Hi, I'd like us to build a small bench infusion pump that empties one syringe slowly and evenly. It's for teaching and research labs that feed reagents for hours and don't need a programmable machine. It is not for patients. It has to take ordinary 10 to 50 mL disposable syringes: barrels 16 to 32 mm outside, bores up to 29 mm, and up to 89 mm of plunger travel on a 50 mL one. We need at least 60 N on the plunger, and a dozen or more fixed speeds from 0.01 to 5 mm of plunger travel a minute, picked without menus. At the slow end the flow mustn't come in lumps bigger than half a microlitre, even with the widest syringe.

People should be able to swap a syringe in about half a minute without waiting for the machine. It must stop by itself when the syringe is empty, and a broken wire must stop it too. Benches are crowded, so it should stand on 260 x 130 mm and be no taller than 115 mm with the biggest syringe in. A loaded syringe hangs over the ends anyway, so moving parts may do the same up there. Keep it under 1.2 kg so it can be carried in one hand. It will get splashed and wiped with 70% ethanol, and liquid mustn't reach the electronics. Power comes from our usual 12 V, 1 A adapter with the 5.5 x 2.1 mm plug, so no mains inside.

We expect about 300 a year at a middle price: solid, but not a showpiece. We're a small instrument workshop. There's no money for injection mould tools, and two people do all the assembly, so it should go together with hand tools.

The designer's answer:

**What the syringe asks for**

The widest bore, 29 mm, has an area of 660 mm². Half a microlitre there is 0.00076 mm of plunger travel, so the drive must move in steps smaller than that. The push is 60 N; I design for 70 N. The slowest and fastest speeds differ by 500 to 1, which suits a stepper timed by a crystal.

A 200-step motor directly on a 1 mm pitch screw moves 0.005 mm a step, or 3.3 µL. That is far too coarse. With 8:1 gearing it moves 0.000625 mm, or 0.41 µL. I take a 12-tooth pinion and a 96-tooth wheel of module 0.3, on 16.2 mm centres. At 6 mm/min the motor then turns at only 48 rpm.

**Where the drive goes**

The carriage is 34 mm wide. Beside the syringe it would bring the depth to about 150 mm, against 130 allowed, so it goes underneath. Guide rods at syringe height would take the push in line. But they would stand at least 38 mm apart, either side of a 32 mm barrel, where hands lay the syringe in and ethanol is wiped. I put two 6 mm ground rods under the deck, level with the screw and 11 mm to each side of it. Stacked above the screw they would lift everything on the deck.

The price is a lever. A 32 mm barrel lies with its axis 51 mm above the screw. The carriage's bushes are 38 mm apart, so they carry 70 x 51 / 38 = 94 N at each end. At a friction of 0.1 that adds 19 N, and the nut pulls 89 N. I estimate about 72 N mm at the screw. The 20 mm motor gives 20 N mm x 8 x 0.9 = 144 N mm.

**Letting go of the screw**

With a solid nut, running 90 mm back at 6 mm/min takes 15 minutes. Ten times faster is still a minute and a half. So the nut is a brass half nut, pulled up against the underside of an M6 x 1 screw by a spring, and the pusher slides by hand once it is lowered.

The thread's 60 degree flanks try to push the half nut off. Over a half circle that is about 89 x tan 30° x 0.64 = 33 N. The spring has nine working coils of 1.2 mm wire, 8.5 mm outside, and is squeezed from 26 to 18 mm: 5.2 N/mm x 8 = 42 N. The nut should therefore skip at roughly 90 N on the plunger, which also limits the force on a blocked line.

Those 42 N would bend the 139 mm screw by almost 0.5 mm at mid-span, nearly the depth of the thread. A sintered bush in the carriage, right beside the nut, backs the screw and takes the force there.

A knob on the pusher turns a stem whose cross pin runs down a helical ramp. After 110 degrees the nut sits 1.55 mm down, in a shallow dip just past the ramp's crest, and stays there.

**Keeping 70 N out of a thin cover**

The cover is 1.8 mm PVC, vacuum formed. That tool is cheap, but the shell cannot carry the thrust. The barrel's flange bears on a folded stainless tray, which two thumbscrews hold to an acetal block. The block stands on steel spacers that pass through 9 mm holes in the deck onto the aluminium frame. The screw's left bearing sits in the same frame, so the loop closes there. While infusing, the screw is pulled, not pushed, so it cannot buckle.

The frame blocks, carriage and pusher total about 56 cm³. In steel they would add about 290 g and break the 1.2 kg limit, so they are 6061 aluminium.

**Holding any barrel**

Two V notches in the tray centre the barrel, and a sprung steel arm on an M4 stud presses it down. The tray slides 12.5 mm, because plunger heads stand at different distances from the flange when empty.

**Stopping at empty**

A 5 mm stop rod clamped in the pusher meets a sprung button as the syringe empties. The button's pin otherwise holds a microswitch closed. The rod pushes the pin off, the loop opens, and the controller stops. A broken lead looks the same. If the rod is set too far back, the carriage pushes the same pin before it meets the drive block.

**Panel and electronics**

A 16-position coded dial sets the speed from a flow card, with three keys beside it. One unbroken polyester film covers keys and lamps, and an O-ring seals the dial. The board hangs under the front panel, about 25 mm from the pusher's slot and 15 mm above the pan. Drops thrown in through the slot could still cross those 25 mm, so a folded steel guard stands on the pan between the two. It reaches up behind the panel's step, to 2 mm under the deck.

**Making 300 a year**

- The pan, board guard, tray, arm and slot plate are laser cut, and all but the flat plate are folded. Folds need a radius of about one thickness and relief at the corners.
- Blocks, carriage, pusher and release knob are milled, so inside corners are round and related bores share a set-up.
- The screw's thread is rolled and its journals turned. Gears are hobbed, so the pinion has a neck for the hob to run out.
- Motor, bearings, bushes, guide rods, switches, dial knob, clamp knob and fasteners are bought.

**Order of assembly**

Stem, ramp, spring, knob and half nut go into the pusher, which is pinned to the carriage. The carriage slides onto the rods, the screw goes through, and wheel and end block follow. This drive is screwed to the pan, where the board guard is already glued down. The motor block then slides onto two dowels that fix the gear centres.

Pusher and knob cannot pass an 8.5 mm slot, so the deck has a hatch. The cover is lowered over the pusher, and a slotted steel plate closes the hatch. Holder block, stop rod, and tray with its clamp follow, and the flow card and its lid go on last.

**Check against the brief**

- Barrels of 16 to 32 mm: met. At 32 mm the clamp stud still has about 4 mm of thread engaged.
- Travel of 89 mm: not shown. There are 90 mm between hard stops, and the end switch opens in about the last 0.8 mm, which leaves 89.2. But play in the frame screws' holes can take 0.4 mm off the 134 mm between the blocks, so a gauge must set that gap. As the nut seats only on a thread, a full 50 mL syringe may need the pusher held at its right stop while the motor turns the screw until the nut seats. The plunger head must stand about 3 to 15 mm from the tray's wall when empty.
- 60 N: met on paper with 70 N. The skipping force is to be tested.
- Speeds: met, 16 from 0.006 to 6 mm/min.
- Lumps under 0.5 µL: met by the step, 0.41 µL. Sticking of the plunger is to be tested.
- Syringe change in half a minute: to be tested, for the same size and for another. Another size also needs the stop rod reset. A set screw would call for a hex key, so a thumbscrew clamps the rod. Its head is 8 mm across and passes 1 mm above the scale; a 10 mm head, like those on the tray, would rub on it. Without waiting for the machine: missed, as taking up 1 mm at 6 mm/min lasts 10 s. The controller needs a faster take-up speed, and the motor's torque there has to be worked out.
- Stop on a broken switch lead: met. Stop at empty: missed, as it works only if the user has set the rod for that syringe. With the rod too far back, a plunger that empties early is pressed until the nut skips. So the screw's left bearing must rest on a spring preloaded beyond the nut's 89 N, and open a second switch in the loop before the nut skips, at 42 / (tan 30° x 0.64) = 114 N of pull; the drive block may grow, but only away from the carriage, as the stroke has just 0.2 mm to spare.
- Footprint: met, about 235 x 116 mm without the power plug, which sticks out of the right side. Set for a full stroke, the stop rod reaches some 84 mm past the right end when the pusher is back.
- Height: met, 103 mm with a 32 mm barrel clamped.
- Mass: about 1 kg estimated, to be weighed.
- Splashes: missed. Keys, lamps and dial are sealed, but the deck slot is open, and the rocker switch and power socket in the right side have no seals. The board is kept away from the slot, behind its guard; this is to be tested. Ethanol could also ignite at the rocker's contacts: rocker, socket and both switches of the stop loop must be sealed types. Their cut-outs have to be worked out again.
- 12 V adapter, no mains inside: met, with 5 W of the adapter's 12 W.
- Middle price: not costed. Parts and labour must be added up, and the buyer asked for a figure.
- No injection moulds: met, the cover is vacuum formed and no other made part is moulded.
- Hand tools: not shown. Press fits, clinch nuts and the brazed clamp boss need a press and a torch; which of them suppliers fit must be settled.

Some weak spots stay open. The half nut seats only to the nearest thread, so up to 1 mm must be taken up at top speed before a slow run. Away from its end stop the tray is held only by the thumbscrews' friction; unless a sum shows that this holds 70 N, its windows need notches. Nothing limits the clamp's torque, and the 1 mm tray carries its moment, so the knob must be done up lightly. A 32 mm syringe is pushed 8 mm above the top of the wall its flange bears on, so the arm needs about 19 N to keep its rear end down. The tray's stress must be worked out for that, and the clamp given a stop or the tray more thickness.

**What comes next**

The model that follows has neither the sprung bearing with its switch nor the sealed parts yet. All three points, and the others left open above, hold up its release.

1. Stop at empty: measure the nut's pull with 70 N on the plunger, and the pull at which it skips, then size the bearing's spring between them.
2. Splashes: pick the parts, then wet the pump and look inside.
3. Syringe change: time it between two sizes.

design.py (build123d, millimetres) builds the pieces and their assembly, and ends with product, the parts list, where each made piece names the folder of its shop programs. Its other words: bodies: what moves as one, the first standing still; joins: how the copies of a body hold; joints: a tree, each at 0 in the pose drawn; stops: copies that meet at the end of a range; couples: gears, screws, belts and cables; followers: pushed along until they touch; springs: their two ends; cables: drawn only; order: each copy with the way it comes from, and how far; show: about six seconds of the product at work; yearly: how many are made in a year; spec: the ratings, loads, sizes and flows of such a product. Part 1 of 2:

FILE: design.py
"""Dial-set infusion pump for one 10 to 50 mL syringe: 0.006 to 6 mm/min, 90 mm of stroke, 70 N."""

import math

from build123d import *


# Cover
LENGTH, DEPTH, WALL, DRAFT, EDGE_R = 230, 104, 1.8, 1, 2.5
RIM_Z, PANEL_Z, DECK_Z, STEP_Y, STEP_R = 3, 31, 42, 55.5, 2
AXIS_Y = 80  # the plane of syringe, slot and lead screw
RECESS_AT, RECESS_L, RECESS_W, RECESS_DEEP = (57.5, 27), 97, 35.5, 3
SLOT_X, SLOT_W = 116, 8.5
CASE_SCREW_X, CASE_SCREW_Z = (23, 207), 9
ROCKER_Y, SOCKET_Y, SIDE_Z, PLUG_HOLE = 16, 35, 17, 8  # the socket lies 2.5 deep, for a plug 5.5 x 2.1 x 12
ROCKER_CUT = (19.2, 6.8, 0.6)

# Panel
FILM = 0.5  # scale, label and card
OVERLAY_AT, OVERLAY_L, OVERLAY_W = (172, 27.5), 110.5, 49
OVERLAY_T, EMBOSS, EMBOSS_RUN, DIAL_TICK_DEEP = 0.28, 0.3, 0.5, 0.1
DIAL_AT, DIAL_HOLE, DIAL_STEPS, DIAL_TICK_R = (139.5, 22), 3.6, 16, (7, 8)
SEAL_BORE, SEAL_CORD, SEAL_GAP = 3, 1, 0.85  # the O-ring under the dial knob
KEYS_AT, KEY_D = [(164.5 + 20 * k, 22) for k in range(3)], 13
LAMPS_AT, LENS_D = [(x, 43) for x, _ in KEYS_AT[1:]], 6
KEY_HOLE, KEY_PLAY, LENS_H, LENS_HOLE = 17, 0.1, 7, 6.1  # under the overlay
SCALE_AT, SCALE_L, SCALE_W, SCALE_ZERO, TICK_W = (105, 58), 80, 7, 0.5, 0.15
TICKS = [(x, 2 if x % 10 and x < 75 else 4.5) for x in (*range(0, 73, 2), 75)]  # place and length
LID_L, LID_W, LID_T, LID_R, PEG_AT, PEG_D, PEG_H = 95.5, 34, 2, 1.5, (45, 11), 3, 12

# Base pan
PAN_T, PAN_X, PAN_Y, FLANGE_Z = 1.5, (2.5, LENGTH - 2.5), (2.3, DEPTH - 2.3), 14
FLOOR_Z = RIM_Z + PAN_T
TAB_X, TAB_W, TAB_Z, RELIEF_W, RELIEF_L = 225.3, 14, 24, 1.5, 6.5
FEET_AT = [(x, y) for x in (14, LENGTH - 20) for y in (14, DEPTH - 14)]
CLINCH_D, SADDLES_AT = 4.2, [(45, 43), (104, 47), (196, 40)]  # the saddles keep the leads off gears and carriage
GUARD_X, GUARD_Y, GUARD_FOOT, GUARD_H = (110, 217), 59, 12, 33.5  # between the board's leads and the carriage

# Control board
BOARD_AT, BOARD_L, BOARD_W, BOARD_R, BOARD_T, TACT_H = (166, 29), 88, 42, 2, 1.6, 9.5
BOARD_Z = PANEL_Z + EMBOSS - KEY_PLAY - TACT_H  # its top
POSTS_AT, POST_D, POST_H = [(x, y) for x in (152, 194.5) for y in (12.5, 45.5)], 7, PANEL_Z - WALL - BOARD_Z
DIAL_PINS, DIAL_SHAFT_H = [(x, y) for x in (-3.81, 3.81) for y in (-2.54, 0, 2.54)], 16
PLUGS_AT = {"motor": (130, 44), "switch": (142, 44), "supply": (168, 44), "rocker": (175.5, 44)}

# Detent of the bought dial switch
ROTOR_D, ROTOR_H, ROTOR_Z, BALL_D, SWITCH_PLAY = 7.8, 2.6, 2.7, 1.5, 0.1
INDEX_R, INDEX_FLANK = 4, math.radians(35)  # the crests of the notched ring, and the slope of its notches
INDEX_ROOT = INDEX_R * math.cos(INDEX_FLANK - math.pi / DIAL_STEPS) / math.cos(INDEX_FLANK)
BALL_AT = INDEX_ROOT - BALL_D / 2 / math.cos(INDEX_FLANK)
INDEX_SPRING_D, INDEX_SPRING_BORE = 1.5, 1
INDEX_SPRING_L = 2 * BALL_AT - math.sqrt(BALL_D**2 - INDEX_SPRING_BORE**2)  # the balls sit in its ends

# Snap action of the bought rocker switch
PIVOT_Z, THROW, QUILL_W, QUILL_L, SNAP_D, SNAP_L = 1, 25, 3.6, 8.5, 2.4, 4.5  # the plunger slides in the rocker's quill
RIDGE_DEEP, RIDGE_W, RIDGE_FLANK, LEAN = 9.5, 4, math.radians(15), math.radians(THROW / 2)  # the blade's ridge, under the pivot
ROCKER_TAGS, TAG_T, TAG_W, TAG_Z, ROCKER_FLOOR, CONTACT_Z = (-7, 0), 0.8, 4.8, -18, -10, -7.4
SNAP_REACH = (RIDGE_DEEP * math.cos(RIDGE_FLANK) - SNAP_D / 2) / math.cos(RIDGE_FLANK + LEAN)  # from the pivot to the centre of the plunger's nose
CONTACT_X = -SNAP_REACH * math.sin(LEAN) - SNAP_D / 2
SNAP_SPRING_D, SNAP_WIRE, SNAP_SPRING_L = 2.2, 0.3, SNAP_REACH + SNAP_D / 2 - SNAP_L

# Drive
SCREW_Z, SCREW_D, PITCH, JOURNAL_D, TIP_D = 21, 6, 1, 4, 3.97  # the tip floats in its bearing
BEARING_D, BEARING_W, BEARING_SEAT, BEARING_BACK = 13, 5, 12.99, 10  # 624
GUIDE_D, GUIDE_L, GUIDE_HOLE, GUIDE_Y, BUSH_D, BUSH_L = 6, 150, 6.03, (-11, 11), 8, 6
DRIVE_X, BLOCK_T, BLOCK_Y, BLOCK_H, FOOT_Y = 75, 10, (-20, 18), 34.5, (-7.5, 7.5)
SHELF_L, SHELF_Z, RIB_Y, RIB_COVE = 18, (23.5, 27.5), 3, 4.5  # it carries the end switch, and its rib the holder's right screw
END_X, END_T, END_Y, END_H = 219, 7.5, (-15.5, 15.5), 35.5
MOTOR_X, MOUNT_T, MOUNT_FRONT, MOUNT_LOW, MOUNT_FOOT_Y = 47, 6, -27, 23, (-3, 8.5)
DOWEL_D, DOWEL_L, DOWEL_TIGHT, DOWEL_SLIP, DOWELS_AT = 4, 40, 3.98, 4.02, [(14, 4.5), (14, 28.5)]  # they fix the gears' centres
MOTOR_S, MOTOR_L, MOTOR_HOLES, PILOT_D, PILOT_BORE, SHAFT_D, SHAFT_L, SHAFT_FLAT = 20, 38, 16, 15, 15.05, 4, 10, 0.5  # NEMA 8
MODULE, PINION_TEETH, WHEEL_TEETH, SHIFT, BACKLASH, MESH_ANGLE = 0.3, 12, 96, 0.3, 0.03, 17
CENTRES = MODULE * (PINION_TEETH + WHEEL_TEETH) / 2
MESH = Vector(0, -math.cos(math.radians(MESH_ANGLE)), -math.sin(math.radians(MESH_ANGLE)))
MOTOR_AT = Vector(MOTOR_X, AXIS_Y, SCREW_Z) + MESH * CENTRES
GEAR_BORE, HUB_D, HUB_L = 4.02, 11, 9  # of both gears
PINION_L, PINION_W, PINION_NECK_D, PINION_CHAMFER, PINION_BORE_DEEP, PINION_ON, PINION_GRUB_AT = 19, 5, 3, 2.5, 7.5, 6.5, 3.5
WHEEL_W, WHEEL_L, NOSE_D, GRUB_AT = 4, 10, 6.5, 6.5
WHEEL_X, SHOULDER_X = DRIVE_X - WHEEL_L, DRIVE_X + BEARING_W
THREAD_L, TAIL_L, TAIL_THREAD, TIP_L, FLAT_W, FLAT_DEEP = 138, 18, 4.5, 6.5, 5, 0.4

# Carriage and half nut
CARRIAGE_X, CARRIAGE_W, CARRIAGE_Z, CROWN_X, CROWN_W, CROWN_Z = (-36, 8), 34, (-8, 18), -12, 16, 6  # about stem and screw
SCREW_PASS, CHANNEL_W, TONGUE_W, TONGUE_H, NECK_L, NECK_H = 7, 7.05, 7, 11, 8, 4
STEADY_X, STEADY_D, STEADY_RELIEF = -14, 10, 10.5  # the bush that backs the screw against the nut's spring
CROSS_X, CROSS_Z = (-5.25, 5.25), 14.5
POCKET_L, POCKET_W, POCKET_R, NUT_PLAY = 12, 10, 3.3, 0.06  # its flats keep the nut from turning
NUT_L, NUT_Z, OPEN_D, OPEN_UP = POCKET_L - NUT_PLAY, (-6.5, 10.5), 7, 1.7
TEE_W, TEE_H, LIP_GAP, LIP_H = 6, 2, 3.2, 2

# Pusher and release
PUSHER_X, PUSHER_Z, PUSHER_L, PUSHER_W, PUSHER_H = 136.5, 43, 16, 28, 31
CATCH_Y, CATCH_Z, CATCH_DEEP, WELL_D, WELL_DEEP = (-11, 11), 15, 6, 10.7, 10
CHAMBER_D, STEM_HOLE, RAMP_D, RAMP_H = 10.5, 5.1, 10.54, 8
RAMP_Z = PUSHER_Z + PUSHER_H - WELL_DEEP - RAMP_H
CREST_TURN, RELEASE_TURN, LUG_PLAY, CREST_Z, NUT_DROP, SPARE_LIFT, DETENT = 90, 110, 1.5, 1.5, 1.8, 0.4, 0.25
TRACK = [(-LUG_PLAY, CREST_Z + NUT_DROP + SPARE_LIFT), (CREST_TURN, CREST_Z), (RELEASE_TURN + LUG_PLAY, CREST_Z + DETENT)]  # the cross pin's turn and height in the ramp
STEM_D, STEM_L, STEM_HEAD_H, STEM_NECK_D, STEM_NECK_L, PIN_D, PIN_HOLE = 5, 60, 1.9, 3, 2.3, 2.5, 2.48
STEM_Z = SCREW_Z + NUT_Z[1] - LIP_H - STEM_HEAD_H
CROSS_PIN_Z = RAMP_Z + CREST_Z + NUT_DROP
KNOB_Z, KNOB_D, KNOB_H, KNOB_RIM_D, KNOB_RIM_H, LABEL_D = 78.5, 13.5, 12, 15, 1.5, 14
RIBS, RIB_R, RIB_AT, RIB_FROM = 6, 1.5, 5.9, 3.5
SEAT_D, SEAT_DEEP, KNOB_BORE, KNOB_BORE_DEEP, KNOB_PIN_Z = 9, 3.5, 5.05, STEM_Z + STEM_L - KNOB_Z, 6.3
SPRING_D, SPRING_WIRE, SPRING_COILS, SPRING_FREE = 8.5, 1.2, 9, 26  # about 42 N on the half nut
SPRING_Z = RAMP_Z + RAMP_H
SPRING_L = KNOB_Z + SEAT_DEEP - SPRING_Z

# Stop rod, button and slot plate
ROD_X, ROD_Y, ROD_Z, ROD_D, ROD_L, ROD_HOLE = 108.5, 71.5, 47.5, 5, 118, 5.1
BUTTON_D, BUTTON_H, BUTTON_TRAVEL = 5, 1, 1.3
SHANK_D, SHANK_L, SHANK_HOLE = 4, 24.3, 4.1
BUTTON_PIN_D, BUTTON_PIN_L, BUTTON_PIN_Z, BUTTON_PIN_HOLE = 2, 24, 25.25, 1.98
PIN_PROUD, PIN_SLOT, PIN_PASS, PIN_PASS_DEEP = 1.1, (4.5, 2.1), 5, 14.1  # proud of the drive block, where the carriage meets it
BUTTON_PIN_X = DRIVE_X + BLOCK_T + PIN_PROUD - BUTTON_PIN_D / 2
PIN_PASS_AT = (BUTTON_PIN_X - BUTTON_TRAVEL / 2, ROD_Y)
PIN_STOP_AT = (BUTTON_PIN_X - (PIN_PASS - BUTTON_PIN_D) / 2, ROD_Y)  # the pin rests on the wall of this hole in the drive block
RETURN_D, RETURN_WIRE, RETURN_COILS, RETURN_FREE, RETURN_L = 3.8, 0.5, 8, 10, 8  # about 4 N, which holds the end switch closed
SWITCH_T, SWITCH_FACE, PLUNGER_Y, SWITCH_HOLES = 5.8, 5, 1.5, (-3.25, 3.25)
PLUNGER_IN, PLUNGER_OUT = 5.2, 0.7  # its pressed height over the switch's holes, and its travel from there
SWITCH_TAGS = (5.08, 0, -5.08)  # COM at the plunger's end, NO, NC
SWITCH_AT = Vector(DRIVE_X + BLOCK_T + PIN_PROUD + PLUNGER_IN, ROD_Y - PLUNGER_Y, FLOOR_Z + SHELF_Z[1])
PLATE_X, PLATE_L, PLATE_W, PLATE_T, PLATE_R, NOTCH_L = 188, 38.5, 32, 2, 2, 28
PLATE_SCREWS_AT = [(223.5, AXIS_Y + y) for y in (-12.5, 12.5)]

# Holder, tray and clamp
SHEET, CORNER_R = 1, 1.5  # tray and arm
HOLDER_X, HOLDER_W, HOLDER_H, COUNTERBORE_D, COUNTERBORE_DEEP = (40, 105), 46, 10, 7.5, 6.5
HOLDER_SCREWS_AT = [(MOTOR_X + MOUNT_T / 2, 71), (MOTOR_X + MOUNT_T / 2, 89), (DRIVE_X + BLOCK_T / 2, 64), (98.5, 89)]
COLLAR_D, COLLAR_H, SPACER_D, SPACER_HOLE, SPACER_L = 8, DECK_Z - FLOOR_Z - BLOCK_H, 5.1, 5, HOLDER_H - COUNTERBORE_DEEP
HOLDER_CHAMFER, INSERT_D, INSERT_L, INSERT_DEEP = 1, 4, 6, 8
TRAY_X, TRAY_Y, TRAY_Z = 67.5, AXIS_Y - HOLDER_W / 2, DECK_Z + HOLDER_H
TRAY_L, TRAY_W, END_WALL_H, APRON_H, NOTCH_W, NOTCH_Z = 62, 54.5, 12, 9, 38, 2
THUMB_X, THUMB_Z, WINDOW_L, WINDOW_DEEP = (55.5, 93), 47.5, 15.5, 6.2
SPIGOT_D, SPIGOT_L, SPIGOT_PLAY, BOSS_HOLE = 6, 10, 0.5, 6.1  # it guides the tray along the holder's back
BOSS_Y, BOSS_D, BOSS_H = TRAY_Y + HOLDER_W + SPIGOT_PLAY + SPIGOT_D / 2, 7, 7
SPIGOT_BORE, SPIGOT_BORE_DEEP = 4.2, 6
ARM_Z, ARM_W, ARM_HOLE, ARM_R = 78, 11.5, 4.2, 4
ARM_LINE = [(6, 0), (-19.5, 0), (-28, -1), (-33.5, -3)]  # its underside, from the stud
STUD_L, STUD_PITCH, ARM_NUT_H = 35, 0.7, 2.2
ARM_NUT_Z = ARM_Z - ARM_NUT_H - 0.05

CORE = {2: 1.6, 3: 2.5, 4: 3.3, 6: 5}  # tap drills
CLEAR = {2: 2.4, 3: 3.4, 8: 8.2}  # clearance holes
BEVEL = 0.3
UP = (Align.CENTER, Align.CENTER, Align.MIN)
DOWN = (Align.CENTER, Align.CENTER, Align.MAX)
SLOPE = math.tan(math.radians(DRAFT))


def facing(at, way, x_dir=None):
    """A place whose z axis points that way."""
    return Plane(origin=at, x_dir=x_dir, z_dir=way).location


def tap_hole(size, depth):
    """A tapped blind hole, with the drilled hole under it."""
    with BuildPart() as hole:
        Cylinder(size / 2, depth, align=DOWN)
        Cylinder(CORE[size] / 2, depth + size / 2, align=DOWN)
    return hole.part


def turned(*outline):
    """A round piece from its half section, as (radius, z)."""
    with BuildPart() as piece:
        with BuildSketch(Plane.XZ):
            Polygon(*outline, align=None)
        revolve(axis=Axis.Z)
    return piece.part


def pin(d, length, bevel=BEVEL):
    with BuildPart() as piece:
        Cylinder(d / 2, length, align=UP)
        chamfer(piece.edges().filter_by(GeomType.CIRCLE), bevel)
    return piece.part


def sleeve(outside, bore, length):
    with BuildPart() as piece:
        Cylinder(outside / 2, length, align=UP)
        Hole(bore / 2)
    return piece.part


def bent(line, thickness, radius):
    """The section of a bent sheet: it lies to the left of the line, whose corners have that radius."""
    with BuildSketch() as section:
        with BuildLine():
            FilletPolyline(*line, radius=radius)
            offset(amount=thickness, side=Side.LEFT)
        make_face()
    return section.sketch


def gear_outline(teeth, shift):
    """Involute teeth of 20 degrees; the first lies on +x."""
    pitch_r = MODULE * teeth / 2
    base, root, tip = pitch_r * math.cos(math.radians(20)), pitch_r + (shift - 1.25) * MODULE, pitch_r + (shift + 1) * MODULE
    involute = lambda r: math.tan(a := math.acos(min(base / r, 1))) - a
    half = lambda r: ((math.pi / 2 + 2 * shift * math.tan(math.radians(20))) * MODULE - BACKLASH) / (2 * pitch_r) + involute(pitch_r) - involute(r)
    flank = [(r * math.cos(half(r)), r * math.sin(half(r))) for r in (root, pitch_r + shift * MODULE, tip)]
    with BuildSketch(mode=Mode.PRIVATE) as tooth:
        with BuildLine():
            Line((root - MODULE, 0), flank[0])
            ThreePointArc(*flank)
            Line(flank[-1], (flank[-1][0], 0))
            mirror(about=Plane.XZ)
        make_face()
    with BuildSketch() as gear:
        Circle(root)
        with PolarLocations(0, teeth):
            add(tooth.sketch)
    return gear.sketch


# ---------------------------------------------------------------- case
def cover_form(inset=0, bottom=RIM_Z):
    """The solid that the cover's outside encloses, or with inset its inside."""
    grow = 2 * (SLOPE * (RIM_Z - bottom) - inset)
    panel, riser = PANEL_Z - inset, DECK_Z - PANEL_Z
    with BuildPart() as form:
        with BuildSketch(Plane.XY.offset(bottom)):
            with Locations((LENGTH / 2, DEPTH / 2)):
                Rectangle(LENGTH + grow, DEPTH + grow)
        extrude(amount=DECK_Z - inset - bottom, taper=DRAFT)
        with BuildSketch(Plane.YZ.offset(-1)) as step:
            Polygon((-1, panel), (STEP_Y + inset - SLOPE * riser, panel), (STEP_Y + inset + SLOPE * riser, panel + 2 * riser), (-1, panel + 2 * riser), align=None)
            fillet(step.vertices().group_by(Axis.Y)[0].sort_by(Axis.X)[-1], STEP_R + inset)
        extrude(amount=LENGTH + 2, mode=Mode.SUBTRACT)
        cove = form.faces().filter_by(GeomType.CYLINDER).edges().filter_by(Axis.X)
        fillet(form.edges() - cove - form.faces().sort_by(Axis.Z)[0].edges(), EDGE_R - inset)
        with BuildSketch(Plane.XY.offset(panel)):  # recess for the flow card
            with Locations(RECESS_AT):
                RectangleRounded(RECESS_L + 2 * inset, RECESS_W + 2 * inset, 2 + inset)
        extrude(amount=-RECESS_DEEP, taper=DRAFT, mode=Mode.SUBTRACT)
        floor, *_, mouth = form.edges(Select.LAST).group_by(Axis.Z)
        fillet(floor, 0.5 + inset)
        fillet(mouth, STEP_R - inset)
    return form.part


def deck_opening():
    """The pusher's slot, and the hatch through which the pusher passes as the cover goes on."""
    with BuildSketch() as opening:
        with Locations((PLATE_X + PLATE_L / 2, AXIS_Y)):
            RectangleRounded(PLATE_L + 0.6, PLATE_W + 0.6, PLATE_R + 0.3)
        with Locations((SLOT_X, AXIS_Y)):
            RectangleRounded(PLATE_X + 5 - SLOT_X, SLOT_W, 2, align=(Align.MIN, Align.CENTER))
    return opening.sketch


DECK_HOLES = [*((at, COLLAR_D + 1) for at in HOLDER_SCREWS_AT), (PIN_PASS_AT, PIN_PASS)]  # for the spacers and the button's pin
PANEL_HOLES = [(DIAL_AT, DIAL_HOLE), *((at, KEY_HOLE) for at in KEYS_AT), *((at, LENS_HOLE) for at in LAMPS_AT)]


def make_cover():
    with BuildPart() as cover:
        add(cover_form())
        add(cover_form(WALL, RIM_Z - 1), mode=Mode.SUBTRACT)
        with BuildSketch(Plane.XY.offset(DECK_Z)):
            add(deck_opening())
            for at, d in DECK_HOLES + PANEL_HOLES:
                with Locations(at):
                    Circle(d / 2)
        extrude(amount=PANEL_Z - DECK_Z - 3, mode=Mode.SUBTRACT)
        with BuildSketch(Plane.YZ.offset(LENGTH)):
            with Locations((ROCKER_Y, SIDE_Z)):
                RectangleRounded(*ROCKER_CUT)
            with Locations((SOCKET_Y, SIDE_Z)):
                Circle(PLUG_HOLE / 2)
        extrude(amount=-3, mode=Mode.SUBTRACT)
        with Locations(*[facing((x, 0, CASE_SCREW_Z), (0, -1, 0)) for x in CASE_SCREW_X]):
            Hole(CLEAR[3] / 2)
    return cover.part


BLOCK_FEET_AT = [(x + t / 2, AXIS_Y + y) for x, t, ys in ((MOTOR_X, MOUNT_T, MOUNT_FOOT_Y), (DRIVE_X, BLOCK_T, FOOT_Y), (END_X, END_T, FOOT_Y)) for y in ys]


def make_base_pan():
    with BuildPart() as pan:
        with BuildSketch(Plane.YZ.offset(PAN_X[0])):
            add(bent([(PAN_Y[0], FLANGE_Z), (PAN_Y[0], RIM_Z), (PAN_Y[1], RIM_Z), (PAN_Y[1], FLANGE_Z)], PAN_T, 2 * PAN_T))
        extrude(amount=PAN_X[1] - PAN_X[0])
        with BuildSketch(Plane.XY.offset(RIM_Z)):
            with Locations((PAN_X[1], SOCKET_Y)):
                Rectangle(2 * RELIEF_L, TAB_W + 2 * RELIEF_W)
            with Locations(*BLOCK_FEET_AT):
                Circle(CLEAR[3] / 2)
        extrude(amount=PAN_T, mode=Mode.SUBTRACT)
        with BuildSketch(Plane.XZ.offset(-SOCKET_Y)):  # tab for the DC socket
            add(bent([(PAN_X[1] - RELIEF_L, RIM_Z), (TAB_X, RIM_Z), (TAB_X, TAB_Z)], PAN_T, 2 * PAN_T))
        extrude(amount=TAB_W / 2, both=True)
        with Locations(facing((TAB_X, SOCKET_Y, SIDE_Z), (1, 0, 0))):
            Hole(CLEAR[8] / 2, PAN_T)
        with Locations(*[facing((x, 0, CASE_SCREW_Z), (0, -1, 0)) for x in CASE_SCREW_X]):
            Hole(CLINCH_D / 2)
    return pan.part


def make_board_guard():
    """It keeps drops from the deck's slot off the board, and reaches up behind the panel's step."""
    with BuildPart() as guard:
        with BuildSketch(Plane.YZ):
            add(bent([(0, GUARD_H), (0, 0), (GUARD_FOOT, 0)], SHEET, 2 * SHEET))
        extrude(amount=GUARD_X[1] - GUARD_X[0])
    return guard.part


def make_slot_plate():
    with BuildPart() as plate:
        with BuildSketch():
            RectangleRounded(PLATE_L, PLATE_W, PLATE_R, align=(Align.MIN, Align.CENTER))
            RectangleRounded(2 * NOTCH_L, SLOT_W, 2, mode=Mode.SUBTRACT)
            with Locations(*[(x - PLATE_X, y - AXIS_Y) for x, y in PLATE_SCREWS_AT]):
                Circle(CLEAR[2] / 2, mode=Mode.SUBTRACT)
        extrude(amount=PLATE_T)
    return plate.part


# ---------------------------------------------------------------- panel
def on_overlay(at):
    return Vector(at) - Vector(OVERLAY_AT)


def overlay_outline():
    with BuildSketch() as outline:
        RectangleRounded(OVERLAY_L, OVERLAY_W, 3)
        with Locations(on_overlay(DIAL_AT)):
            Circle(DIAL_HOLE / 2, mode=Mode.SUBTRACT)
    return outline.sketch


def under_overlay(z):
    """What lies under a face of the overlay: keys and lamp windows are slightly embossed."""
    with BuildPart() as form:
        with BuildSketch(Plane.XY.offset(z)):
            add(overlay_outline())
        extrude(amount=-z - 5)
        for places, d in ((KEYS_AT, KEY_D), (LAMPS_AT, LENS_D)):
            with Locations(*[on_overlay(at) + (0, 0, z) for at in places]):
                Cone(d / 2, d / 2 - EMBOSS_RUN, EMBOSS, align=UP)
    return form.part


def make_overlay():
    """One unbroken film over keys and lamps; it flexes onto the switches, and its windows are left translucent."""
    with BuildPart() as overlay:
        add(under_overlay(OVERLAY_T))
        add(under_overlay(0), mode=Mode.SUBTRACT)
        with BuildSketch(Plane.XY.offset(OVERLAY_T)):
            with Locations(on_overlay(DIAL_AT)):
                with PolarLocations(sum(DIAL_TICK_R) / 2, DIAL_STEPS):
                    Rectangle(DIAL_TICK_R[1] - DIAL_TICK_R[0], TICK_W)
        extrude(amount=-DIAL_TICK_DEEP, mode=Mode.SUBTRACT)
    return overlay.part


def make_scale():
    with BuildPart() as rule:
        Box(SCALE_L, SCALE_W, FILM, align=Align.MIN)
        with BuildSketch(Plane.XY.offset(FILM)):
            for x, length in TICKS:
                with Locations((SCALE_ZERO + x, SCALE_W - length / 2)):
                    Rectangle(TICK_W, length)
        extrude(amount=-0.3, mode=Mode.SUBTRACT)
    return rule.part


def make_flow_card():
    with BuildPart() as card:
        with BuildSketch():
            RectangleRounded(LID_L, LID_W, LID_R)
        extrude(amount=FILM)
    return card.part


def make_card_lid():
    with BuildPart() as lid:
        with BuildSketch():
            RectangleRounded(LID_L, LID_W, LID_R)
            with Locations(PEG_AT):
                Circle(PEG_D / 2 + 0.05, mode=Mode.SUBTRACT)
        extrude(amount=LID_T)
    return lid.part


def make_lid_peg():
    return pin(PEG_D, PEG_H)


def make_lamp_lens():
    return pin(LENS_D, LENS_H)


def make_board_post():
    return sleeve(POST_D, 3, POST_H)


def on_board(at):
    return Vector(at) - Vector(BOARD_AT)


def make_board():
    with BuildPart() as board:
        with BuildSketch():
            RectangleRounded(BOARD_L, BOARD_W, BOARD_R)
            with Locations(*map(on_board, POSTS_AT)):
                Circle(3.2 / 2, mode=Mode.SUBTRACT)
            with Locations(on_board(DIAL_AT)), Locations(*DIAL_PINS):
                Circle(0.5, mode=Mode.SUBTRACT)
        extrude(amount=BOARD_T)
    return board.part


# ---------------------------------------------------------------- drive frame; x from each block's left face, z from the pan
AXIS_H = SCREW_Z - FLOOR_Z
MOTOR_YZ = (MOTOR_AT.Y - AXIS_Y, MOTOR_AT.Z - FLOOR_Z)
TAP_DEEP = 7.5


def on_block(at, x, z):
    return (at[0] - x, at[1] - AXIS_Y, z)


MOUNT_TAPS = [on_block(at, MOTOR_X, BLOCK_H) for at in HOLDER_SCREWS_AT[:2]]
DRIVE_TAPS = [on_block(at, DRIVE_X, BLOCK_H) for at in HOLDER_SCREWS_AT[2:]]
SHELF_TAPS = [on_block((SWITCH_AT.X, SWITCH_AT.Y + y), DRIVE_X, SHELF_Z[1]) for y in SWITCH_HOLES]
END_TAPS = [on_block(at, END_X, END_H) for at in PLATE_SCREWS_AT]


def mount_outline():
    step = (BLOCK_Y[0], MOUNT_LOW)
    with BuildSketch() as outline:
        Polygon((MOUNT_FRONT, 0), (BLOCK_Y[1], 0), (BLOCK_Y[1], BLOCK_H), (BLOCK_Y[0], BLOCK_H), step, (MOUNT_FRONT, MOUNT_LOW), align=None)
        fillet(outline.vertices().sort_by_distance(step)[0], 4.5)
    return outline.sketch


def make_motor_block():
    with BuildPart() as block:
        with BuildSketch(Plane.YZ):
            add(mount_outline())
            with Locations(MOTOR_YZ):
                Circle(PILOT_BORE / 2, mode=Mode.SUBTRACT)
                with GridLocations(MOTOR_HOLES, MOTOR_HOLES, 2, 2):
                    Circle(CLEAR[2] / 2, mode=Mode.SUBTRACT)
            with Locations(*DOWELS_AT):
                Circle(DOWEL_SLIP / 2, mode=Mode.SUBTRACT)
        extrude(amount=MOUNT_T)
        with Locations(*[facing((MOUNT_T / 2, y, 0), (0, 0, -1)) for y in MOUNT_FOOT_Y], *MOUNT_TAPS):
            add(tap_hole(3, TAP_DEEP), mode=Mode.SUBTRACT)
    return block.part


def bearing_block(thickness, sides, height):
    with BuildPart() as block:
        with Locations((0, sides[0])):
            Box(thickness, sides[1] - sides[0], height, align=Align.MIN)
        with Locations(facing((0, 0, AXIS_H), (-1, 0, 0))):
            CounterBoreHole(BEARING_BACK / 2, BEARING_SEAT / 2, BEARING_W)
        with Locations(*[facing((0, y, AXIS_H), (-1, 0, 0)) for y in GUIDE_Y]):
            Hole(GUIDE_HOLE / 2)
        with Locations(*[facing((thickness / 2, y, 0), (0, 0, -1)) for y in FOOT_Y]):
            add(tap_hole(3, TAP_DEEP), mode=Mode.SUBTRACT)
    return block.part


def shelf_outline():
    (front, back), (low, high) = BLOCK_Y, SHELF_Z
    with BuildSketch() as outline:
        Polygon((front, low), (back, low), (back, BLOCK_H), (RIB_Y, BLOCK_H), (RIB_Y, high), (front, high), align=None)
        fillet(outline.vertices().sort_by_distance((RIB_Y, high))[0], RIB_COVE)
    return outline.sketch


def make_drive_block():
    with BuildPart() as block:
        add(bearing_block(BLOCK_T, BLOCK_Y, BLOCK_H))
        with BuildSketch(Plane.YZ.offset(BLOCK_T)):
            add(shelf_outline())
        extrude(amount=SHELF_L)
        with Locations(*[facing((0, *at), (-1, 0, 0)) for at in DOWELS_AT]):
            Hole(DOWEL_TIGHT / 2, BLOCK_T + 1)
        with Locations(on_block(PIN_STOP_AT, DRIVE_X, BLOCK_H)):
            Hole(PIN_PASS / 2, PIN_PASS_DEEP)
        with Locations(*SHELF_TAPS):
            Hole(2 / 2)
        with Locations(*DRIVE_TAPS):
            add(tap_hole(3, TAP_DEEP), mode=Mode.SUBTRACT)
    return block.part


def make_end_block():
    with BuildPart() as block:
        add(bearing_block(END_T, END_Y, END_H))
        with Locations(*END_TAPS):
            add(tap_hole(2, TAP_DEEP), mode=Mode.SUBTRACT)
    return block.part


# ---------------------------------------------------------------- drive; gears, thread and guides are greased
def make_pinion():
    """Cut on its own stub, beyond the motor's shaft; neck and chamfer let the hob run out."""
    with BuildPart() as pinion:
        Cylinder(HUB_D / 2, HUB_L, align=UP)
        chamfer(pinion.edges().sort_by(Axis.Z)[-1], PINION_CHAMFER)
        Cylinder(PINION_NECK_D / 2, PINION_L, align=UP)
        with BuildSketch(Plane.XY.offset(PINION_L)):
            add(gear_outline(PINION_TEETH, SHIFT))
        extrude(amount=-PINION_W)
        Hole(GEAR_BORE / 2, PINION_BORE_DEEP)
        with Locations(facing((HUB_D / 2, 0, PINION_GRUB_AT), (1, 0, 0))):
            Hole(3 / 2, HUB_D / 2)
    return pinion.part


def make_wheel():
    with BuildPart() as wheel:
        extrude(gear_outline(WHEEL_TEETH, -SHIFT), WHEEL_W)
        Cylinder(HUB_D / 2, HUB_L, align=UP)
        Cylinder(NOSE_D / 2, WHEEL_L, align=UP)  # bears on the inner ring only
        Hole(GEAR_BORE / 2)
        with Locations(facing((HUB_D / 2, 0, GRUB_AT), (1, 0, 0))):
            Hole(3 / 2, HUB_D / 2)
    return wheel.part


FLAT_AT = GRUB_AT + WHEEL_X - SHOULDER_X


def make_lead_screw():
    """M6 x 1, with an M4 tail for the nut that clamps wheel and thrust bearing."""
    with BuildPart() as screw:
        add(pin(SCREW_D, THREAD_L))
        with Locations((0, 0, -TAIL_L)):
            add(pin(JOURNAL_D, TAIL_L + BEVEL))
        add(pin(TIP_D, THREAD_L + TIP_L))
        with Locations((JOURNAL_D / 2, 0, FLAT_AT)):
            Box(2 * FLAT_DEEP, JOURNAL_D, FLAT_W, mode=Mode.SUBTRACT)
    return screw.part


def make_carriage():
    with BuildPart() as carriage:
        with BuildSketch(Plane.YZ.offset(CARRIAGE_X[0])):
            with Locations((0, CARRIAGE_Z[0])):
                Rectangle(CARRIAGE_W, CROWN_Z - CARRIAGE_Z[0], align=(Align.CENTER, Align.MIN))
                Rectangle(CROWN_W, CARRIAGE_Z[1] - CARRIAGE_Z[0], align=(Align.CENTER, Align.MIN))
            with Locations((0, PUSHER_Z - SCREW_Z)):
                Rectangle(CHANNEL_W, 2 * TONGUE_H, mode=Mode.SUBTRACT)
            Circle(SCREW_PASS / 2, mode=Mode.SUBTRACT)
            with Locations(*[(y, 0) for y in GUIDE_Y]):
                Circle(BUSH_D / 2, mode=Mode.SUBTRACT)
        extrude(amount=CARRIAGE_X[1] - CARRIAGE_X[0])
        with Locations((CROWN_X, 0, CROWN_Z)):
            Box(CROWN_X - CARRIAGE_X[0], CROWN_W, CARRIAGE_Z[1], align=(Align.MAX, Align.CENTER, Align.MIN), mode=Mode.SUBTRACT)
        with BuildSketch():
            RectangleRounded(POCKET_L, POCKET_W, POCKET_R)
        extrude(amount=CARRIAGE_Z[1], both=True, mode=Mode.SUBTRACT)
        with Locations(facing((CARRIAGE_X[0], 0, 0), (-1, 0, 0))):
            CounterBoreHole(STEADY_D / 2, STEADY_RELIEF / 2, STEADY_X - CARRIAGE_X[0], STEADY_X + BUSH_L - CARRIAGE_X[0])
        with Locations(*[facing((x, 0, CROSS_Z), (0, -1, 0)) for x in CROSS_X]):
            Hole(PIN_D / 2)
    return carriage.part


def nut_outline():
    with BuildSketch() as outline:
        RectangleRounded(NUT_L, POCKET_W - NUT_PLAY, POCKET_R)
    return outline.sketch


def make_half_nut():
    """Tapped M6 x 1, then opened out above, so that the lower half engages."""
    with BuildPart() as nut:
        with BuildSketch(Plane.XY.offset(NUT_Z[0])):
            add(nut_outline())
        extrude(amount=NUT_Z[1] - NUT_Z[0])
        with BuildSketch(Plane.YZ):
            Circle(SCREW_D / 2)
            with Locations((0, OPEN_UP)):
                Circle(OPEN_D / 2)
            with Locations((0, NUT_Z[1] - LIP_H)):  # T-slot for the stem's head
                Rectangle(TEE_W, TEE_H, align=(Align.CENTER, Align.MAX))
                Rectangle(LIP_GAP, LIP_H, align=(Align.CENTER, Align.MIN))
        extrude(amount=NUT_L, both=True, mode=Mode.SUBTRACT)
    return nut.part


# ---------------------------------------------------------------- pusher and release
def make_pusher():
    rod_y, rod_z = ROD_Y - AXIS_Y, ROD_Z - PUSHER_Z
    with BuildPart() as pusher:
        Box(PUSHER_L, PUSHER_W, PUSHER_H, align=UP)
        chamfer(pusher.faces().sort_by(Axis.Z)[-1].edges(), BEVEL)
        Box(NECK_L, TONGUE_W, NECK_H, align=DOWN)
        with Locations((0, 0, -NECK_H)):
            Box(PUSHER_L, TONGUE_W, TONGUE_H - NECK_H, align=DOWN)
        with Locations((0, 0, PUSHER_H)):
            CounterBoreHole(STEM_HOLE / 2, WELL_D / 2, WELL_DEEP)
            Hole(CHAMBER_D / 2, WELL_DEEP + RAMP_H)
        with Locations(facing((0, rod_y, rod_z), (1, 0, 0))):
            Hole(ROD_HOLE / 2)
        with Locations(facing((0, -PUSHER_W / 2, rod_z), (0, -1, 0))):
            Hole(3 / 2, PUSHER_W / 2 + rod_y)
        with Locations(*[facing((PUSHER_L / 2, y, CATCH_Z), (1, 0, 0)) for y in CATCH_Y]):
            add(tap_hole(3, CATCH_DEEP), mode=Mode.SUBTRACT)
        with Locations(*[facing((x, 0, SCREW_Z + CROSS_Z - PUSHER_Z), (0, -1, 0)) for x in CROSS_X]):
            Hole(PIN_HOLE / 2)
    return pusher.part


def ramp_flight(start, end):
    """The room under one helical flight of the cross pin's track."""
    (first, level), turn, rise = start, end[0] - start[0], end[1] - start[1]
    radii, lead = (STEM_HOLE / 2 - 0.1, RAMP_D / 2 + 0.1), rise / math.radians(turn)
    ceiling = [(r, level + PIN_D / 2 * math.hypot(1, lead / r)) for r in radii]
    with BuildPart() as flight:
        with BuildLine():
            Helix(abs(rise) * 360 / turn, abs(rise), radii[0], direction=(0, 0, rise), lefthand=rise > 0)
        with BuildSketch(Plane.XZ):
            Polygon((radii[0], -1), (radii[1], -1), *ceiling[::-1], align=None)
        sweep(is_frenet=True)
    return flight.part.rotate(Axis.Z, -first)


def make_ramp():
    """Greased. Turning clockwise runs the cross pin down two helical flights and over their crests; two lugs stop it at set and at release."""
    with BuildPart() as ramp:
        add(pin(RAMP_D, RAMP_H))
        Hole(STEM_HOLE / 2)
        for turn, level in (TRACK[0], TRACK[-1]):
            with BuildSketch(Plane.YZ.rotated((0, 0, -turn))):
                SlotCenterToCenter(2 * level, PIN_D, rotation=90)
            extrude(amount=RAMP_D, both=True, mode=Mode.SUBTRACT)
        flights = [ramp_flight(start, end) for start, end in zip(TRACK, TRACK[1:])]
        with PolarLocations(0, 2):
            add(flights, mode=Mode.SUBTRACT)
    return ramp.part


KNOB_PIN_WAY = Vector(1, 0, 0).rotate(Axis.Z, 180 / RIBS)
STEM_PINS = [(CROSS_PIN_Z - STEM_Z, Vector(1, 0, 0)), (KNOB_Z + KNOB_PIN_Z - STEM_Z, KNOB_PIN_WAY)]


def make_stem():
    with BuildPart() as stem:
        add(pin(STEM_D, STEM_L))
        with Locations((0, 0, STEM_HEAD_H)):
            add(sleeve(STEM_D + 1, STEM_NECK_D, STEM_NECK_L), mode=Mode.SUBTRACT)
        with Locations(*[facing((0, 0, z), way) for z, way in STEM_PINS]):
            Hole(PIN_HOLE / 2)
    return stem.part


def rib_outline():
    with BuildSketch() as outline:
        Circle(KNOB_D / 2)
        with PolarLocations(RIB_AT, RIBS):
            Circle(RIB_R)
    return outline.sketch


def make_release_knob():
    with BuildPart() as knob:
        Cylinder(KNOB_D / 2, KNOB_H, align=UP)
        with BuildSketch(Plane.XY.offset(RIB_FROM)):
            add(rib_outline())
        extrude(amount=KNOB_H - RIB_FROM)
        with Locations((0, 0, KNOB_H)):
            Cylinder(KNOB_RIM_D / 2, KNOB_RIM_H, align=DOWN)
        Hole(SEAT_D / 2, SEAT_DEEP)
        Hole(KNOB_BORE / 2, KNOB_BORE_DEEP)
        with Locations(facing((0, 0, KNOB_PIN_Z), KNOB_PIN_WAY)):
            Hole(PIN_D / 2)
    return knob.part


def make_knob_label():
    with BuildPart() as label:
        Cylinder(LABEL_D / 2, FILM, align=UP)
    return label.part


def make_nut_spring():
    return sleeve(SPRING_D, SPRING_D - 2 * SPRING_WIRE, SPRING_L)


def make_stop_rod():
    return pin(ROD_D, ROD_L)


def make_button_spring():
    return sleeve(RETURN_D, RETURN_D - 2 * RETURN_WIRE, RETURN_L)


BUTTON_X = HOLDER_X[1] + BUTTON_TRAVEL - SHANK_L
RETURN_X = BUTTON_X - RETURN_L


def make_stop_button():
    """Its pin reaches down through the deck and holds the end switch closed, until the stop rod or the carriage pushes it off."""
    with BuildPart() as button:
        add(pin(SHANK_D, SHANK_L + BEVEL))
        with Locations((0, 0, SHANK_L)):
            Cylinder(BUTTON_D / 2, BUTTON_H, align=UP)
        chamfer(button.faces().sort_by(Axis.Z)[-1].edges(), BEVEL)
        with Locations(facing((0, 0, BUTTON_PIN_X - BUTTON_X), (1, 0, 0))):
            Hole(BUTTON_PIN_HOLE / 2)
    return button.part


# ---------------------------------------------------------------- holder, tray and clamp
def on_holder(x, y):
    return (x - HOLDER_X[0], y - AXIS_Y)


def make_holder():
    length = HOLDER_X[1] - HOLDER_X[0]
    with BuildPart() as holder:
        Box(length, HOLDER_W, HOLDER_H, align=(Align.MIN, Align.CENTER, Align.MIN))
        chamfer(holder.edges().group_by(Axis.Z)[-1].sort_by(Axis.Y)[0], HOLDER_CHAMFER)  # clears the inside of the tray's bend
        with Locations(*[(*on_holder(*at), HOLDER_H) for at in HOLDER_SCREWS_AT]):
            CounterBoreHole(SPACER_HOLE / 2, COUNTERBORE_D / 2, COUNTERBORE_DEEP)
        with Locations(facing((length, ROD_Y - AXIS_Y, ROD_Z - DECK_Z), (1, 0, 0))):
            Hole(SHANK_HOLE / 2, HOLDER_X[1] - RETURN_X)
        with BuildSketch():
            with Locations(on_holder(*PIN_PASS_AT)):
                SlotOverall(*PIN_SLOT)
        extrude(amount=ROD_Z - DECK_Z, mode=Mode.SUBTRACT)
        with Locations(*[facing((*on_holder(x, TRAY_Y), THUMB_Z - DECK_Z), (0, -1, 0)) for x in THUMB_X]):
            Hole(INSERT_D / 2, INSERT_DEEP)
    return holder.part


def make_holder_spacer():
    """The screw clamps it to the frame; the holder sits on its collar and is located by its sleeve."""
    with BuildPart() as spacer:
        Cylinder(SPACER_D / 2, SPACER_L, align=UP)
        chamfer(spacer.edges().sort_by(Axis.Z)[-1], BEVEL / 2)
        Cylinder(COLLAR_D / 2, COLLAR_H, align=DOWN)
        Hole(CLEAR[3] / 2)
    return spacer.part


WINDOWS_X = [x - TRAY_X + 1.5 - WINDOW_L / 2 for x in THUMB_X]  # the thumbscrews hold by friction, and as drawn by the windows' ends too


def make_tray():
    """From the holder's top front edge. The V notches take ISO 7886-1 barrels of 16 to 32 mm; the right wall stops the flange."""
    half, notch_y = TRAY_L / 2, AXIS_Y - TRAY_Y
    with BuildPart() as tray:
        with BuildSketch(Plane.XZ.offset(-SHEET)):
            add(bent([(-half, END_WALL_H), (-half, 0), (half, 0), (half, END_WALL_H)], SHEET, 2 * SHEET))
        extrude(amount=SHEET - TRAY_W)
        fillet(tray.edges().filter_by(Axis.X).group_by(Axis.Z)[-1], CORNER_R)
        with BuildSketch(Plane.YZ) as notch:
            Polygon((notch_y - NOTCH_W / 2, END_WALL_H), (notch_y, NOTCH_Z), (notch_y + NOTCH_W / 2, END_WALL_H), align=None)
            fillet(notch.vertices().sort_by(Axis.Y)[0], SHEET)
        extrude(amount=half, both=True, mode=Mode.SUBTRACT)
        with BuildSketch(Plane.YZ):  # apron
            add(bent([(2 * SHEET, SHEET), (-SHEET, SHEET), (-SHEET, -APRON_H)], SHEET, 2 * SHEET))
        extrude(amount=half - 2 * SHEET, both=True)
        fillet(tray.edges().filter_by(Axis.Y).group_by(Axis.Z)[0], CORNER_R)
        with Locations(*[(x, 0, 0) for x in WINDOWS_X]):
            Box(WINDOW_L, 2 * SHEET, 2 * WINDOW_DEEP, mode=Mode.SUBTRACT)
        with Locations((0, BOSS_Y - TRAY_Y)):
            Hole(BOSS_HOLE / 2)
    return tray.part


def make_boss():
    with BuildPart() as boss:
        Cylinder(BOSS_D / 2, BOSS_H, align=UP)
        chamfer(boss.edges().sort_by(Axis.Z)[-1], BEVEL)
        Cylinder(SPIGOT_D / 2, SPIGOT_L, align=DOWN)
        Hole(4 / 2)
        with Locations(facing((0, 0, -SPIGOT_L), (0, 0, -1))):
            Hole(SPIGOT_BORE / 2, SPIGOT_BORE_DEEP)
    return boss.part


def make_clamp_arm():
    with BuildPart() as arm:
        with BuildSketch(Plane.YZ):
            add(bent(ARM_LINE[::-1], SHEET, ARM_R))
        extrude(amount=ARM_W / 2, both=True)
        ends = arm.edges().filter_by(lambda edge: abs(edge.length - SHEET) < 0.01 and edge.geom_type == GeomType.LINE).sort_by(Axis.Y)
        fillet(ends[:2] + ends[-2:], CORNER_R)
        Hole(ARM_HOLE / 2)
    return arm.part


# ---------------------------------------------------------------- bought parts
def cross_screw(d, length, head_d, head_h):
    with BuildPart() as screw:
        with BuildSketch(Plane.XZ):
            with BuildLine():
                Polyline((0.2 * head_d, head_h), (0, head_h), (0, -length), (d / 2, -length), (d / 2, 0), (head_d / 2, 0), (head_d / 2, 0.3 * head_h))
                RadiusArc((head_d / 2, 0.3 * head_h), (0.2 * head_d, head_h), -head_d / 2)
            make_face()
        revolve(axis=Axis.Z)
        with Locations((0, 0, head_h)), PolarLocations(0, 2, angular_range=180):
            Box(d, d / 4, 1.3 * head_h, mode=Mode.SUBTRACT)
    return screw.part


def socket_screw(d, length, key, head_d=0):
    """A cap screw, or without a head a set screw."""
    top = d if head_d else 0
    with BuildPart() as screw:
        with Locations((0, 0, -length)):
            add(pin(d, length + top, 0.12 * d))
        if head_d:
            Cylinder(head_d / 2, d, align=UP)
        with BuildSketch(Plane.XY.offset(top)):
            RegularPolygon(key / 2, 6, major_radius=False)
        extrude(amount=-d / 2, mode=Mode.SUBTRACT)
    return screw.part


def nut(d, flats, height, sides=6):
    with BuildPart() as piece:
        with BuildSketch():
            RegularPolygon(flats / 2, sides, major_radius=False, rotation=180 / sides)
            Circle(d / 2, mode=Mode.SUBTRACT)
        extrude(amount=height)
    return piece.part


def ribbed(d, height, ribs, crown):
    """A straight-knurled plastic head with a rounded top."""
    with BuildPart() as head:
        Cylinder(d / 2, height, align=UP)
        fillet(head.edges().sort_by(Axis.Z)[-1], crown)
        with PolarLocations(d / 2, ribs):
            Box(0.5, 0.5, height, rotation=(0, 0, 45), align=UP, mode=Mode.SUBTRACT)
    return head.part


def make_thumbscrew(head_d=10, length=8):
    with BuildPart() as screw:
        add(ribbed(head_d, 5, 3 * head_d, 1.5))
        Cylinder(3 / 2, length, align=DOWN)
    return screw.part


def make_clamp_knob():
    with BuildPart() as knob:
        with Locations((0, 0, 1)):
            Cylinder(5.5, 5.5, align=UP)
        with Locations((0, 0, 6.5)):
            add(ribbed(16, 6, 40, 1.8))
    return knob.part


def make_clamp_stud():
    return turned((0, -STUD_L), (1.6, -STUD_L), (2, 0.4 - STUD_L), (2, 0), (5, 0), (5, 1), (0, 1))


def make_dial_knob():
    with BuildPart() as knob:
        Cone(4.8, 4.2, 8, align=UP)
        chamfer(knob.edges().sort_by(Axis.Z)[-1], 0.4)
        with Locations((0, 0, 2.5)), PolarLocations(4.7, 24):
            Box(0.6, 0.6, 6, rotation=(0, -4, 0), align=UP, mode=Mode.SUBTRACT)
        Hole(3.2 / 2, 6)
        with Locations(facing((4.8, 0, 2.5), (1, 0, 0))):
            Hole(2.5 / 2, 4.8)
    return knob.part


def make_dial_switch():
    """Its ring has a notch for each step; case and lid are drawn as one"""
    with BuildPart() as body:
        Box(10, 10, 5, align=UP)
        with Locations(*DIAL_PINS):
            Cylinder(0.45, 3, align=DOWN)
        with Locations((0, 0, 5)):
            Hole(3.3 / 2, 4)
        with BuildSketch(Plane.XY.offset(ROTOR_Z + ROTOR_H / 2)):
            Polygon(*[Vector(r, 0).rotate(Axis.Z, 180 * k / DIAL_STEPS) for k, r in enumerate((INDEX_ROOT, INDEX_R) * DIAL_STEPS)], align=None)
        extrude(amount=-ROTOR_H - SWITCH_PLAY, mode=Mode.SUBTRACT)
    return body.part


def make_dial_shaft():
    """Greased. A spring across its rotor presses two balls into opposite notches."""
    with BuildPart() as shaft:
        with Locations((0, 0, 1)):
            Cylinder(3.15 / 2, DIAL_SHAFT_H - 1, align=UP)
        with Locations((1.6, 0, DIAL_SHAFT_H)):
            Box(0.8, 4, 5, align=DOWN, mode=Mode.SUBTRACT)
        with Locations((0, 0, ROTOR_Z)):
            Cylinder(ROTOR_D / 2, ROTOR_H)
        with Locations(facing((0, 0, ROTOR_Z), (1, 0, 0))):
            Hole((BALL_D + SWITCH_PLAY) / 2)
    return shaft.part


def make_tact_switch():
    with BuildPart() as body:
        Box(6, 6, 3.5, align=UP)
        with GridLocations(7.5, 4.5, 2, 2):
            Box(1.5, 0.7, 0.3, align=UP)
        with Locations((0, 0, 3.5)):
            Hole(1.8, 1.3)
    return body.part


def make_tact_button():
    with BuildPart() as button:
        with Locations((0, 0, TACT_H)):
            Cylinder(3.5 / 2, TACT_H - 2.45, align=DOWN)
    return button.part

ON_PLUNGER = facing((-PLUNGER_IN, PLUNGER_Y, SWITCH_T / 2), (1, 0, 0))


def make_end_switch():
    with BuildPart() as case:
        with Locations((-SWITCH_FACE, 0, 0)):
            Box(6.5, 12.8, SWITCH_T, align=(Align.MIN, Align.CENTER, Align.MIN))
        with Locations(*[(3.25, y, SWITCH_T / 2) for y in SWITCH_TAGS]):
            Box(3.5, 0.5, 1.2)
        with Locations(*[(0, y) for y in SWITCH_HOLES]):
            Hole(2.1 / 2)
        with Locations(ON_PLUNGER):
            Hole(0.85, 2.2)
    return case.part


ON_QUILL = Pos(0, 0, PIVOT_Z) * Rot(0, 180 - THROW / 2, 0)


def make_rocker_blade():
    """The middle tag ends in the ridge that the plunger snaps over."""
    ridge = PIVOT_Z - RIDGE_DEEP
    with BuildPart() as blade:
        with BuildSketch(Plane.XZ):
            Polygon((0, TAG_Z), (TAG_T / 2, TAG_Z), (TAG_T / 2, ROCKER_FLOOR), (RIDGE_W / 2, ROCKER_FLOOR), (RIDGE_W / 2, ridge - RIDGE_W / 2 * math.tan(RIDGE_FLANK)), (0, ridge), align=None)
            mirror(about=Plane.YZ)
        extrude(amount=TAG_W / 2, both=True)
    return blade.part


def make_rocker_contact():
    """The outer tag is cranked in to meet the plunger when the switch is on."""
    with BuildPart() as contact:
        with BuildSketch(Plane.XZ):
            with Locations((ROCKER_TAGS[0], ROCKER_FLOOR)):
                Rectangle(TAG_T, ROCKER_FLOOR - TAG_Z, align=(Align.CENTER, Align.MAX))
            with Locations((CONTACT_X, ROCKER_FLOOR)):
                Rectangle(CONTACT_X - ROCKER_TAGS[0], TAG_T, align=Align.MAX)
                Rectangle(TAG_T, CONTACT_Z - ROCKER_FLOOR, align=(Align.MAX, Align.MIN))
        extrude(amount=TAG_W / 2, both=True)
    return contact.part


def make_rocker_plunger():
    """Greased. Past the ridge it bridges blade and contact."""
    with BuildPart() as plunger:
        with Locations((0, 0, SNAP_REACH)):
            Cylinder(SNAP_D / 2, SNAP_L - SNAP_D / 2, align=DOWN)
            Sphere(SNAP_D / 2)
    return plunger.part


def make_rocker_housing():
    back, off_stop = CONTACT_X - TAG_T, QUILL_L * math.sin(LEAN) + QUILL_W / 2 * math.cos(LEAN)
    with BuildPart() as housing:
        with BuildSketch():
            RectangleRounded(21, 9, 0.8)
        extrude(amount=2)
        with BuildSketch():
            RectangleRounded(ROCKER_CUT[0] - 0.2, ROCKER_CUT[1] - 0.2, 0.4)
        extrude(amount=-12)
        with BuildSketch(Plane.XZ):  # snap wedges
            Polygon((9.4, -WALL), (10.1, -2.6), (9.4, -8), align=None)
            mirror(about=Plane.YZ)
        extrude(amount=1.5, both=True)
        with Locations((0, 0, -5)):
            Box(17, 5.6, 8, align=UP, mode=Mode.SUBTRACT)
        with Locations((back, 0, ROCKER_FLOOR)):
            Box(off_stop - back, TAG_W, -ROCKER_FLOOR, align=(Align.MIN, Align.CENTER, Align.MIN), mode=Mode.SUBTRACT)
        add([make_rocker_blade(), make_rocker_contact()], mode=Mode.SUBTRACT)
        with Locations(facing((0, 0, PIVOT_Z), (0, 1, 0))):
            Hole(0.65, 3.2)
    return housing.part


def make_rocker():
    with BuildPart() as rocker:
        with BuildSketch(Plane.XZ):
            with BuildLine():
                ThreePointArc((-7.8, 2.6), (0, 2.9), (6.3, 5.5))
                RadiusArc((6.3, 5.5), (7.6, -1.5), 8)
                Polyline((7.6, -1.5), (-7.6, -1.5), (-7.8, 2.6))
            make_face()
        extrude(amount=2.7, both=True)
        with Locations(facing((0, 0, PIVOT_Z), (0, 1, 0))):
            Cylinder(0.6, 6.3)
        with Locations(ON_QUILL):
            Box(QUILL_W, QUILL_W, QUILL_L, align=UP)
            Cylinder((SNAP_D + SWITCH_PLAY) / 2, QUILL_L, align=UP, mode=Mode.SUBTRACT)
    return rocker.part


def make_dc_socket():
    return turned((1, -8), (1, 0), (0, 0), (0, -13), (3.25, -13), (3.25, -8.5), (4, -8.5), (4, 0), (5, 0), (5, 2), (2.85, 2), (2.85, -8))


def make_motor():
    with BuildPart() as motor:
        Box(MOTOR_S, MOTOR_S, MOTOR_L, align=DOWN)
        chamfer(motor.edges().filter_by(Axis.Z), 2)
        Cylinder(PILOT_D / 2, 1.5, align=UP)
        Hole(SHAFT_D / 2 + 0.05, 4)
        with GridLocations(MOTOR_HOLES, MOTOR_HOLES, 2, 2):
            Hole(2 / 2, 2.5)
    return motor.part


def make_motor_shaft():
    with BuildPart() as shaft:
        with Locations((0, 0, -4)):
            add(pin(SHAFT_D, SHAFT_L + 4))
        with Locations((SHAFT_D / 2, 0, SHAFT_L)):
            Box(2 * SHAFT_FLAT, SHAFT_D, 8, align=DOWN, mode=Mode.SUBTRACT)
    return shaft.part


def make_case_nut():
    return turned((1.5, -0.9), (CLINCH_D / 2, -0.9), (CLINCH_D / 2, 0), (3.15, 0), (3.15, 1.5), (1.5, 1.5))


def make_wire_saddle():
    with BuildPart() as saddle:
        Box(12, 12, 1, align=UP)
        Box(4, 9, 9, align=UP)
        with Locations((0, 0, 1)):
            Box(4, 7, 7, align=UP, mode=Mode.SUBTRACT)
    return saddle.part


# ---------------------------------------------------------------- assembly
X, Y, Z = Vector(1, 0, 0), Vector(0, 1, 0), Vector(0, 0, 1)
ROCKER_AT = Vector(LENGTH - SLOPE * (SIDE_Z - RIM_Z), ROCKER_Y, SIDE_Z)
CARD_Z = PANEL_Z - RECESS_DEEP
LID_Z = CARD_Z + FILM
KEY_Z = BOARD_Z + TACT_H
DIAL_Z = PANEL_Z + OVERLAY_T + SEAL_GAP
DIAL_WAY = Vector(math.cos(math.radians(-67.5)), math.sin(math.radians(-67.5)), 0)
ROTOR_AT, BALLS = Vector(*DIAL_AT, BOARD_Z + ROTOR_Z), {"front ball": DIAL_WAY, "rear ball": -DIAL_WAY}
ON_ROCKER = facing(ROCKER_AT, X + Z * SLOPE, Y)
QUILL = Plane(ON_ROCKER * ON_QUILL)
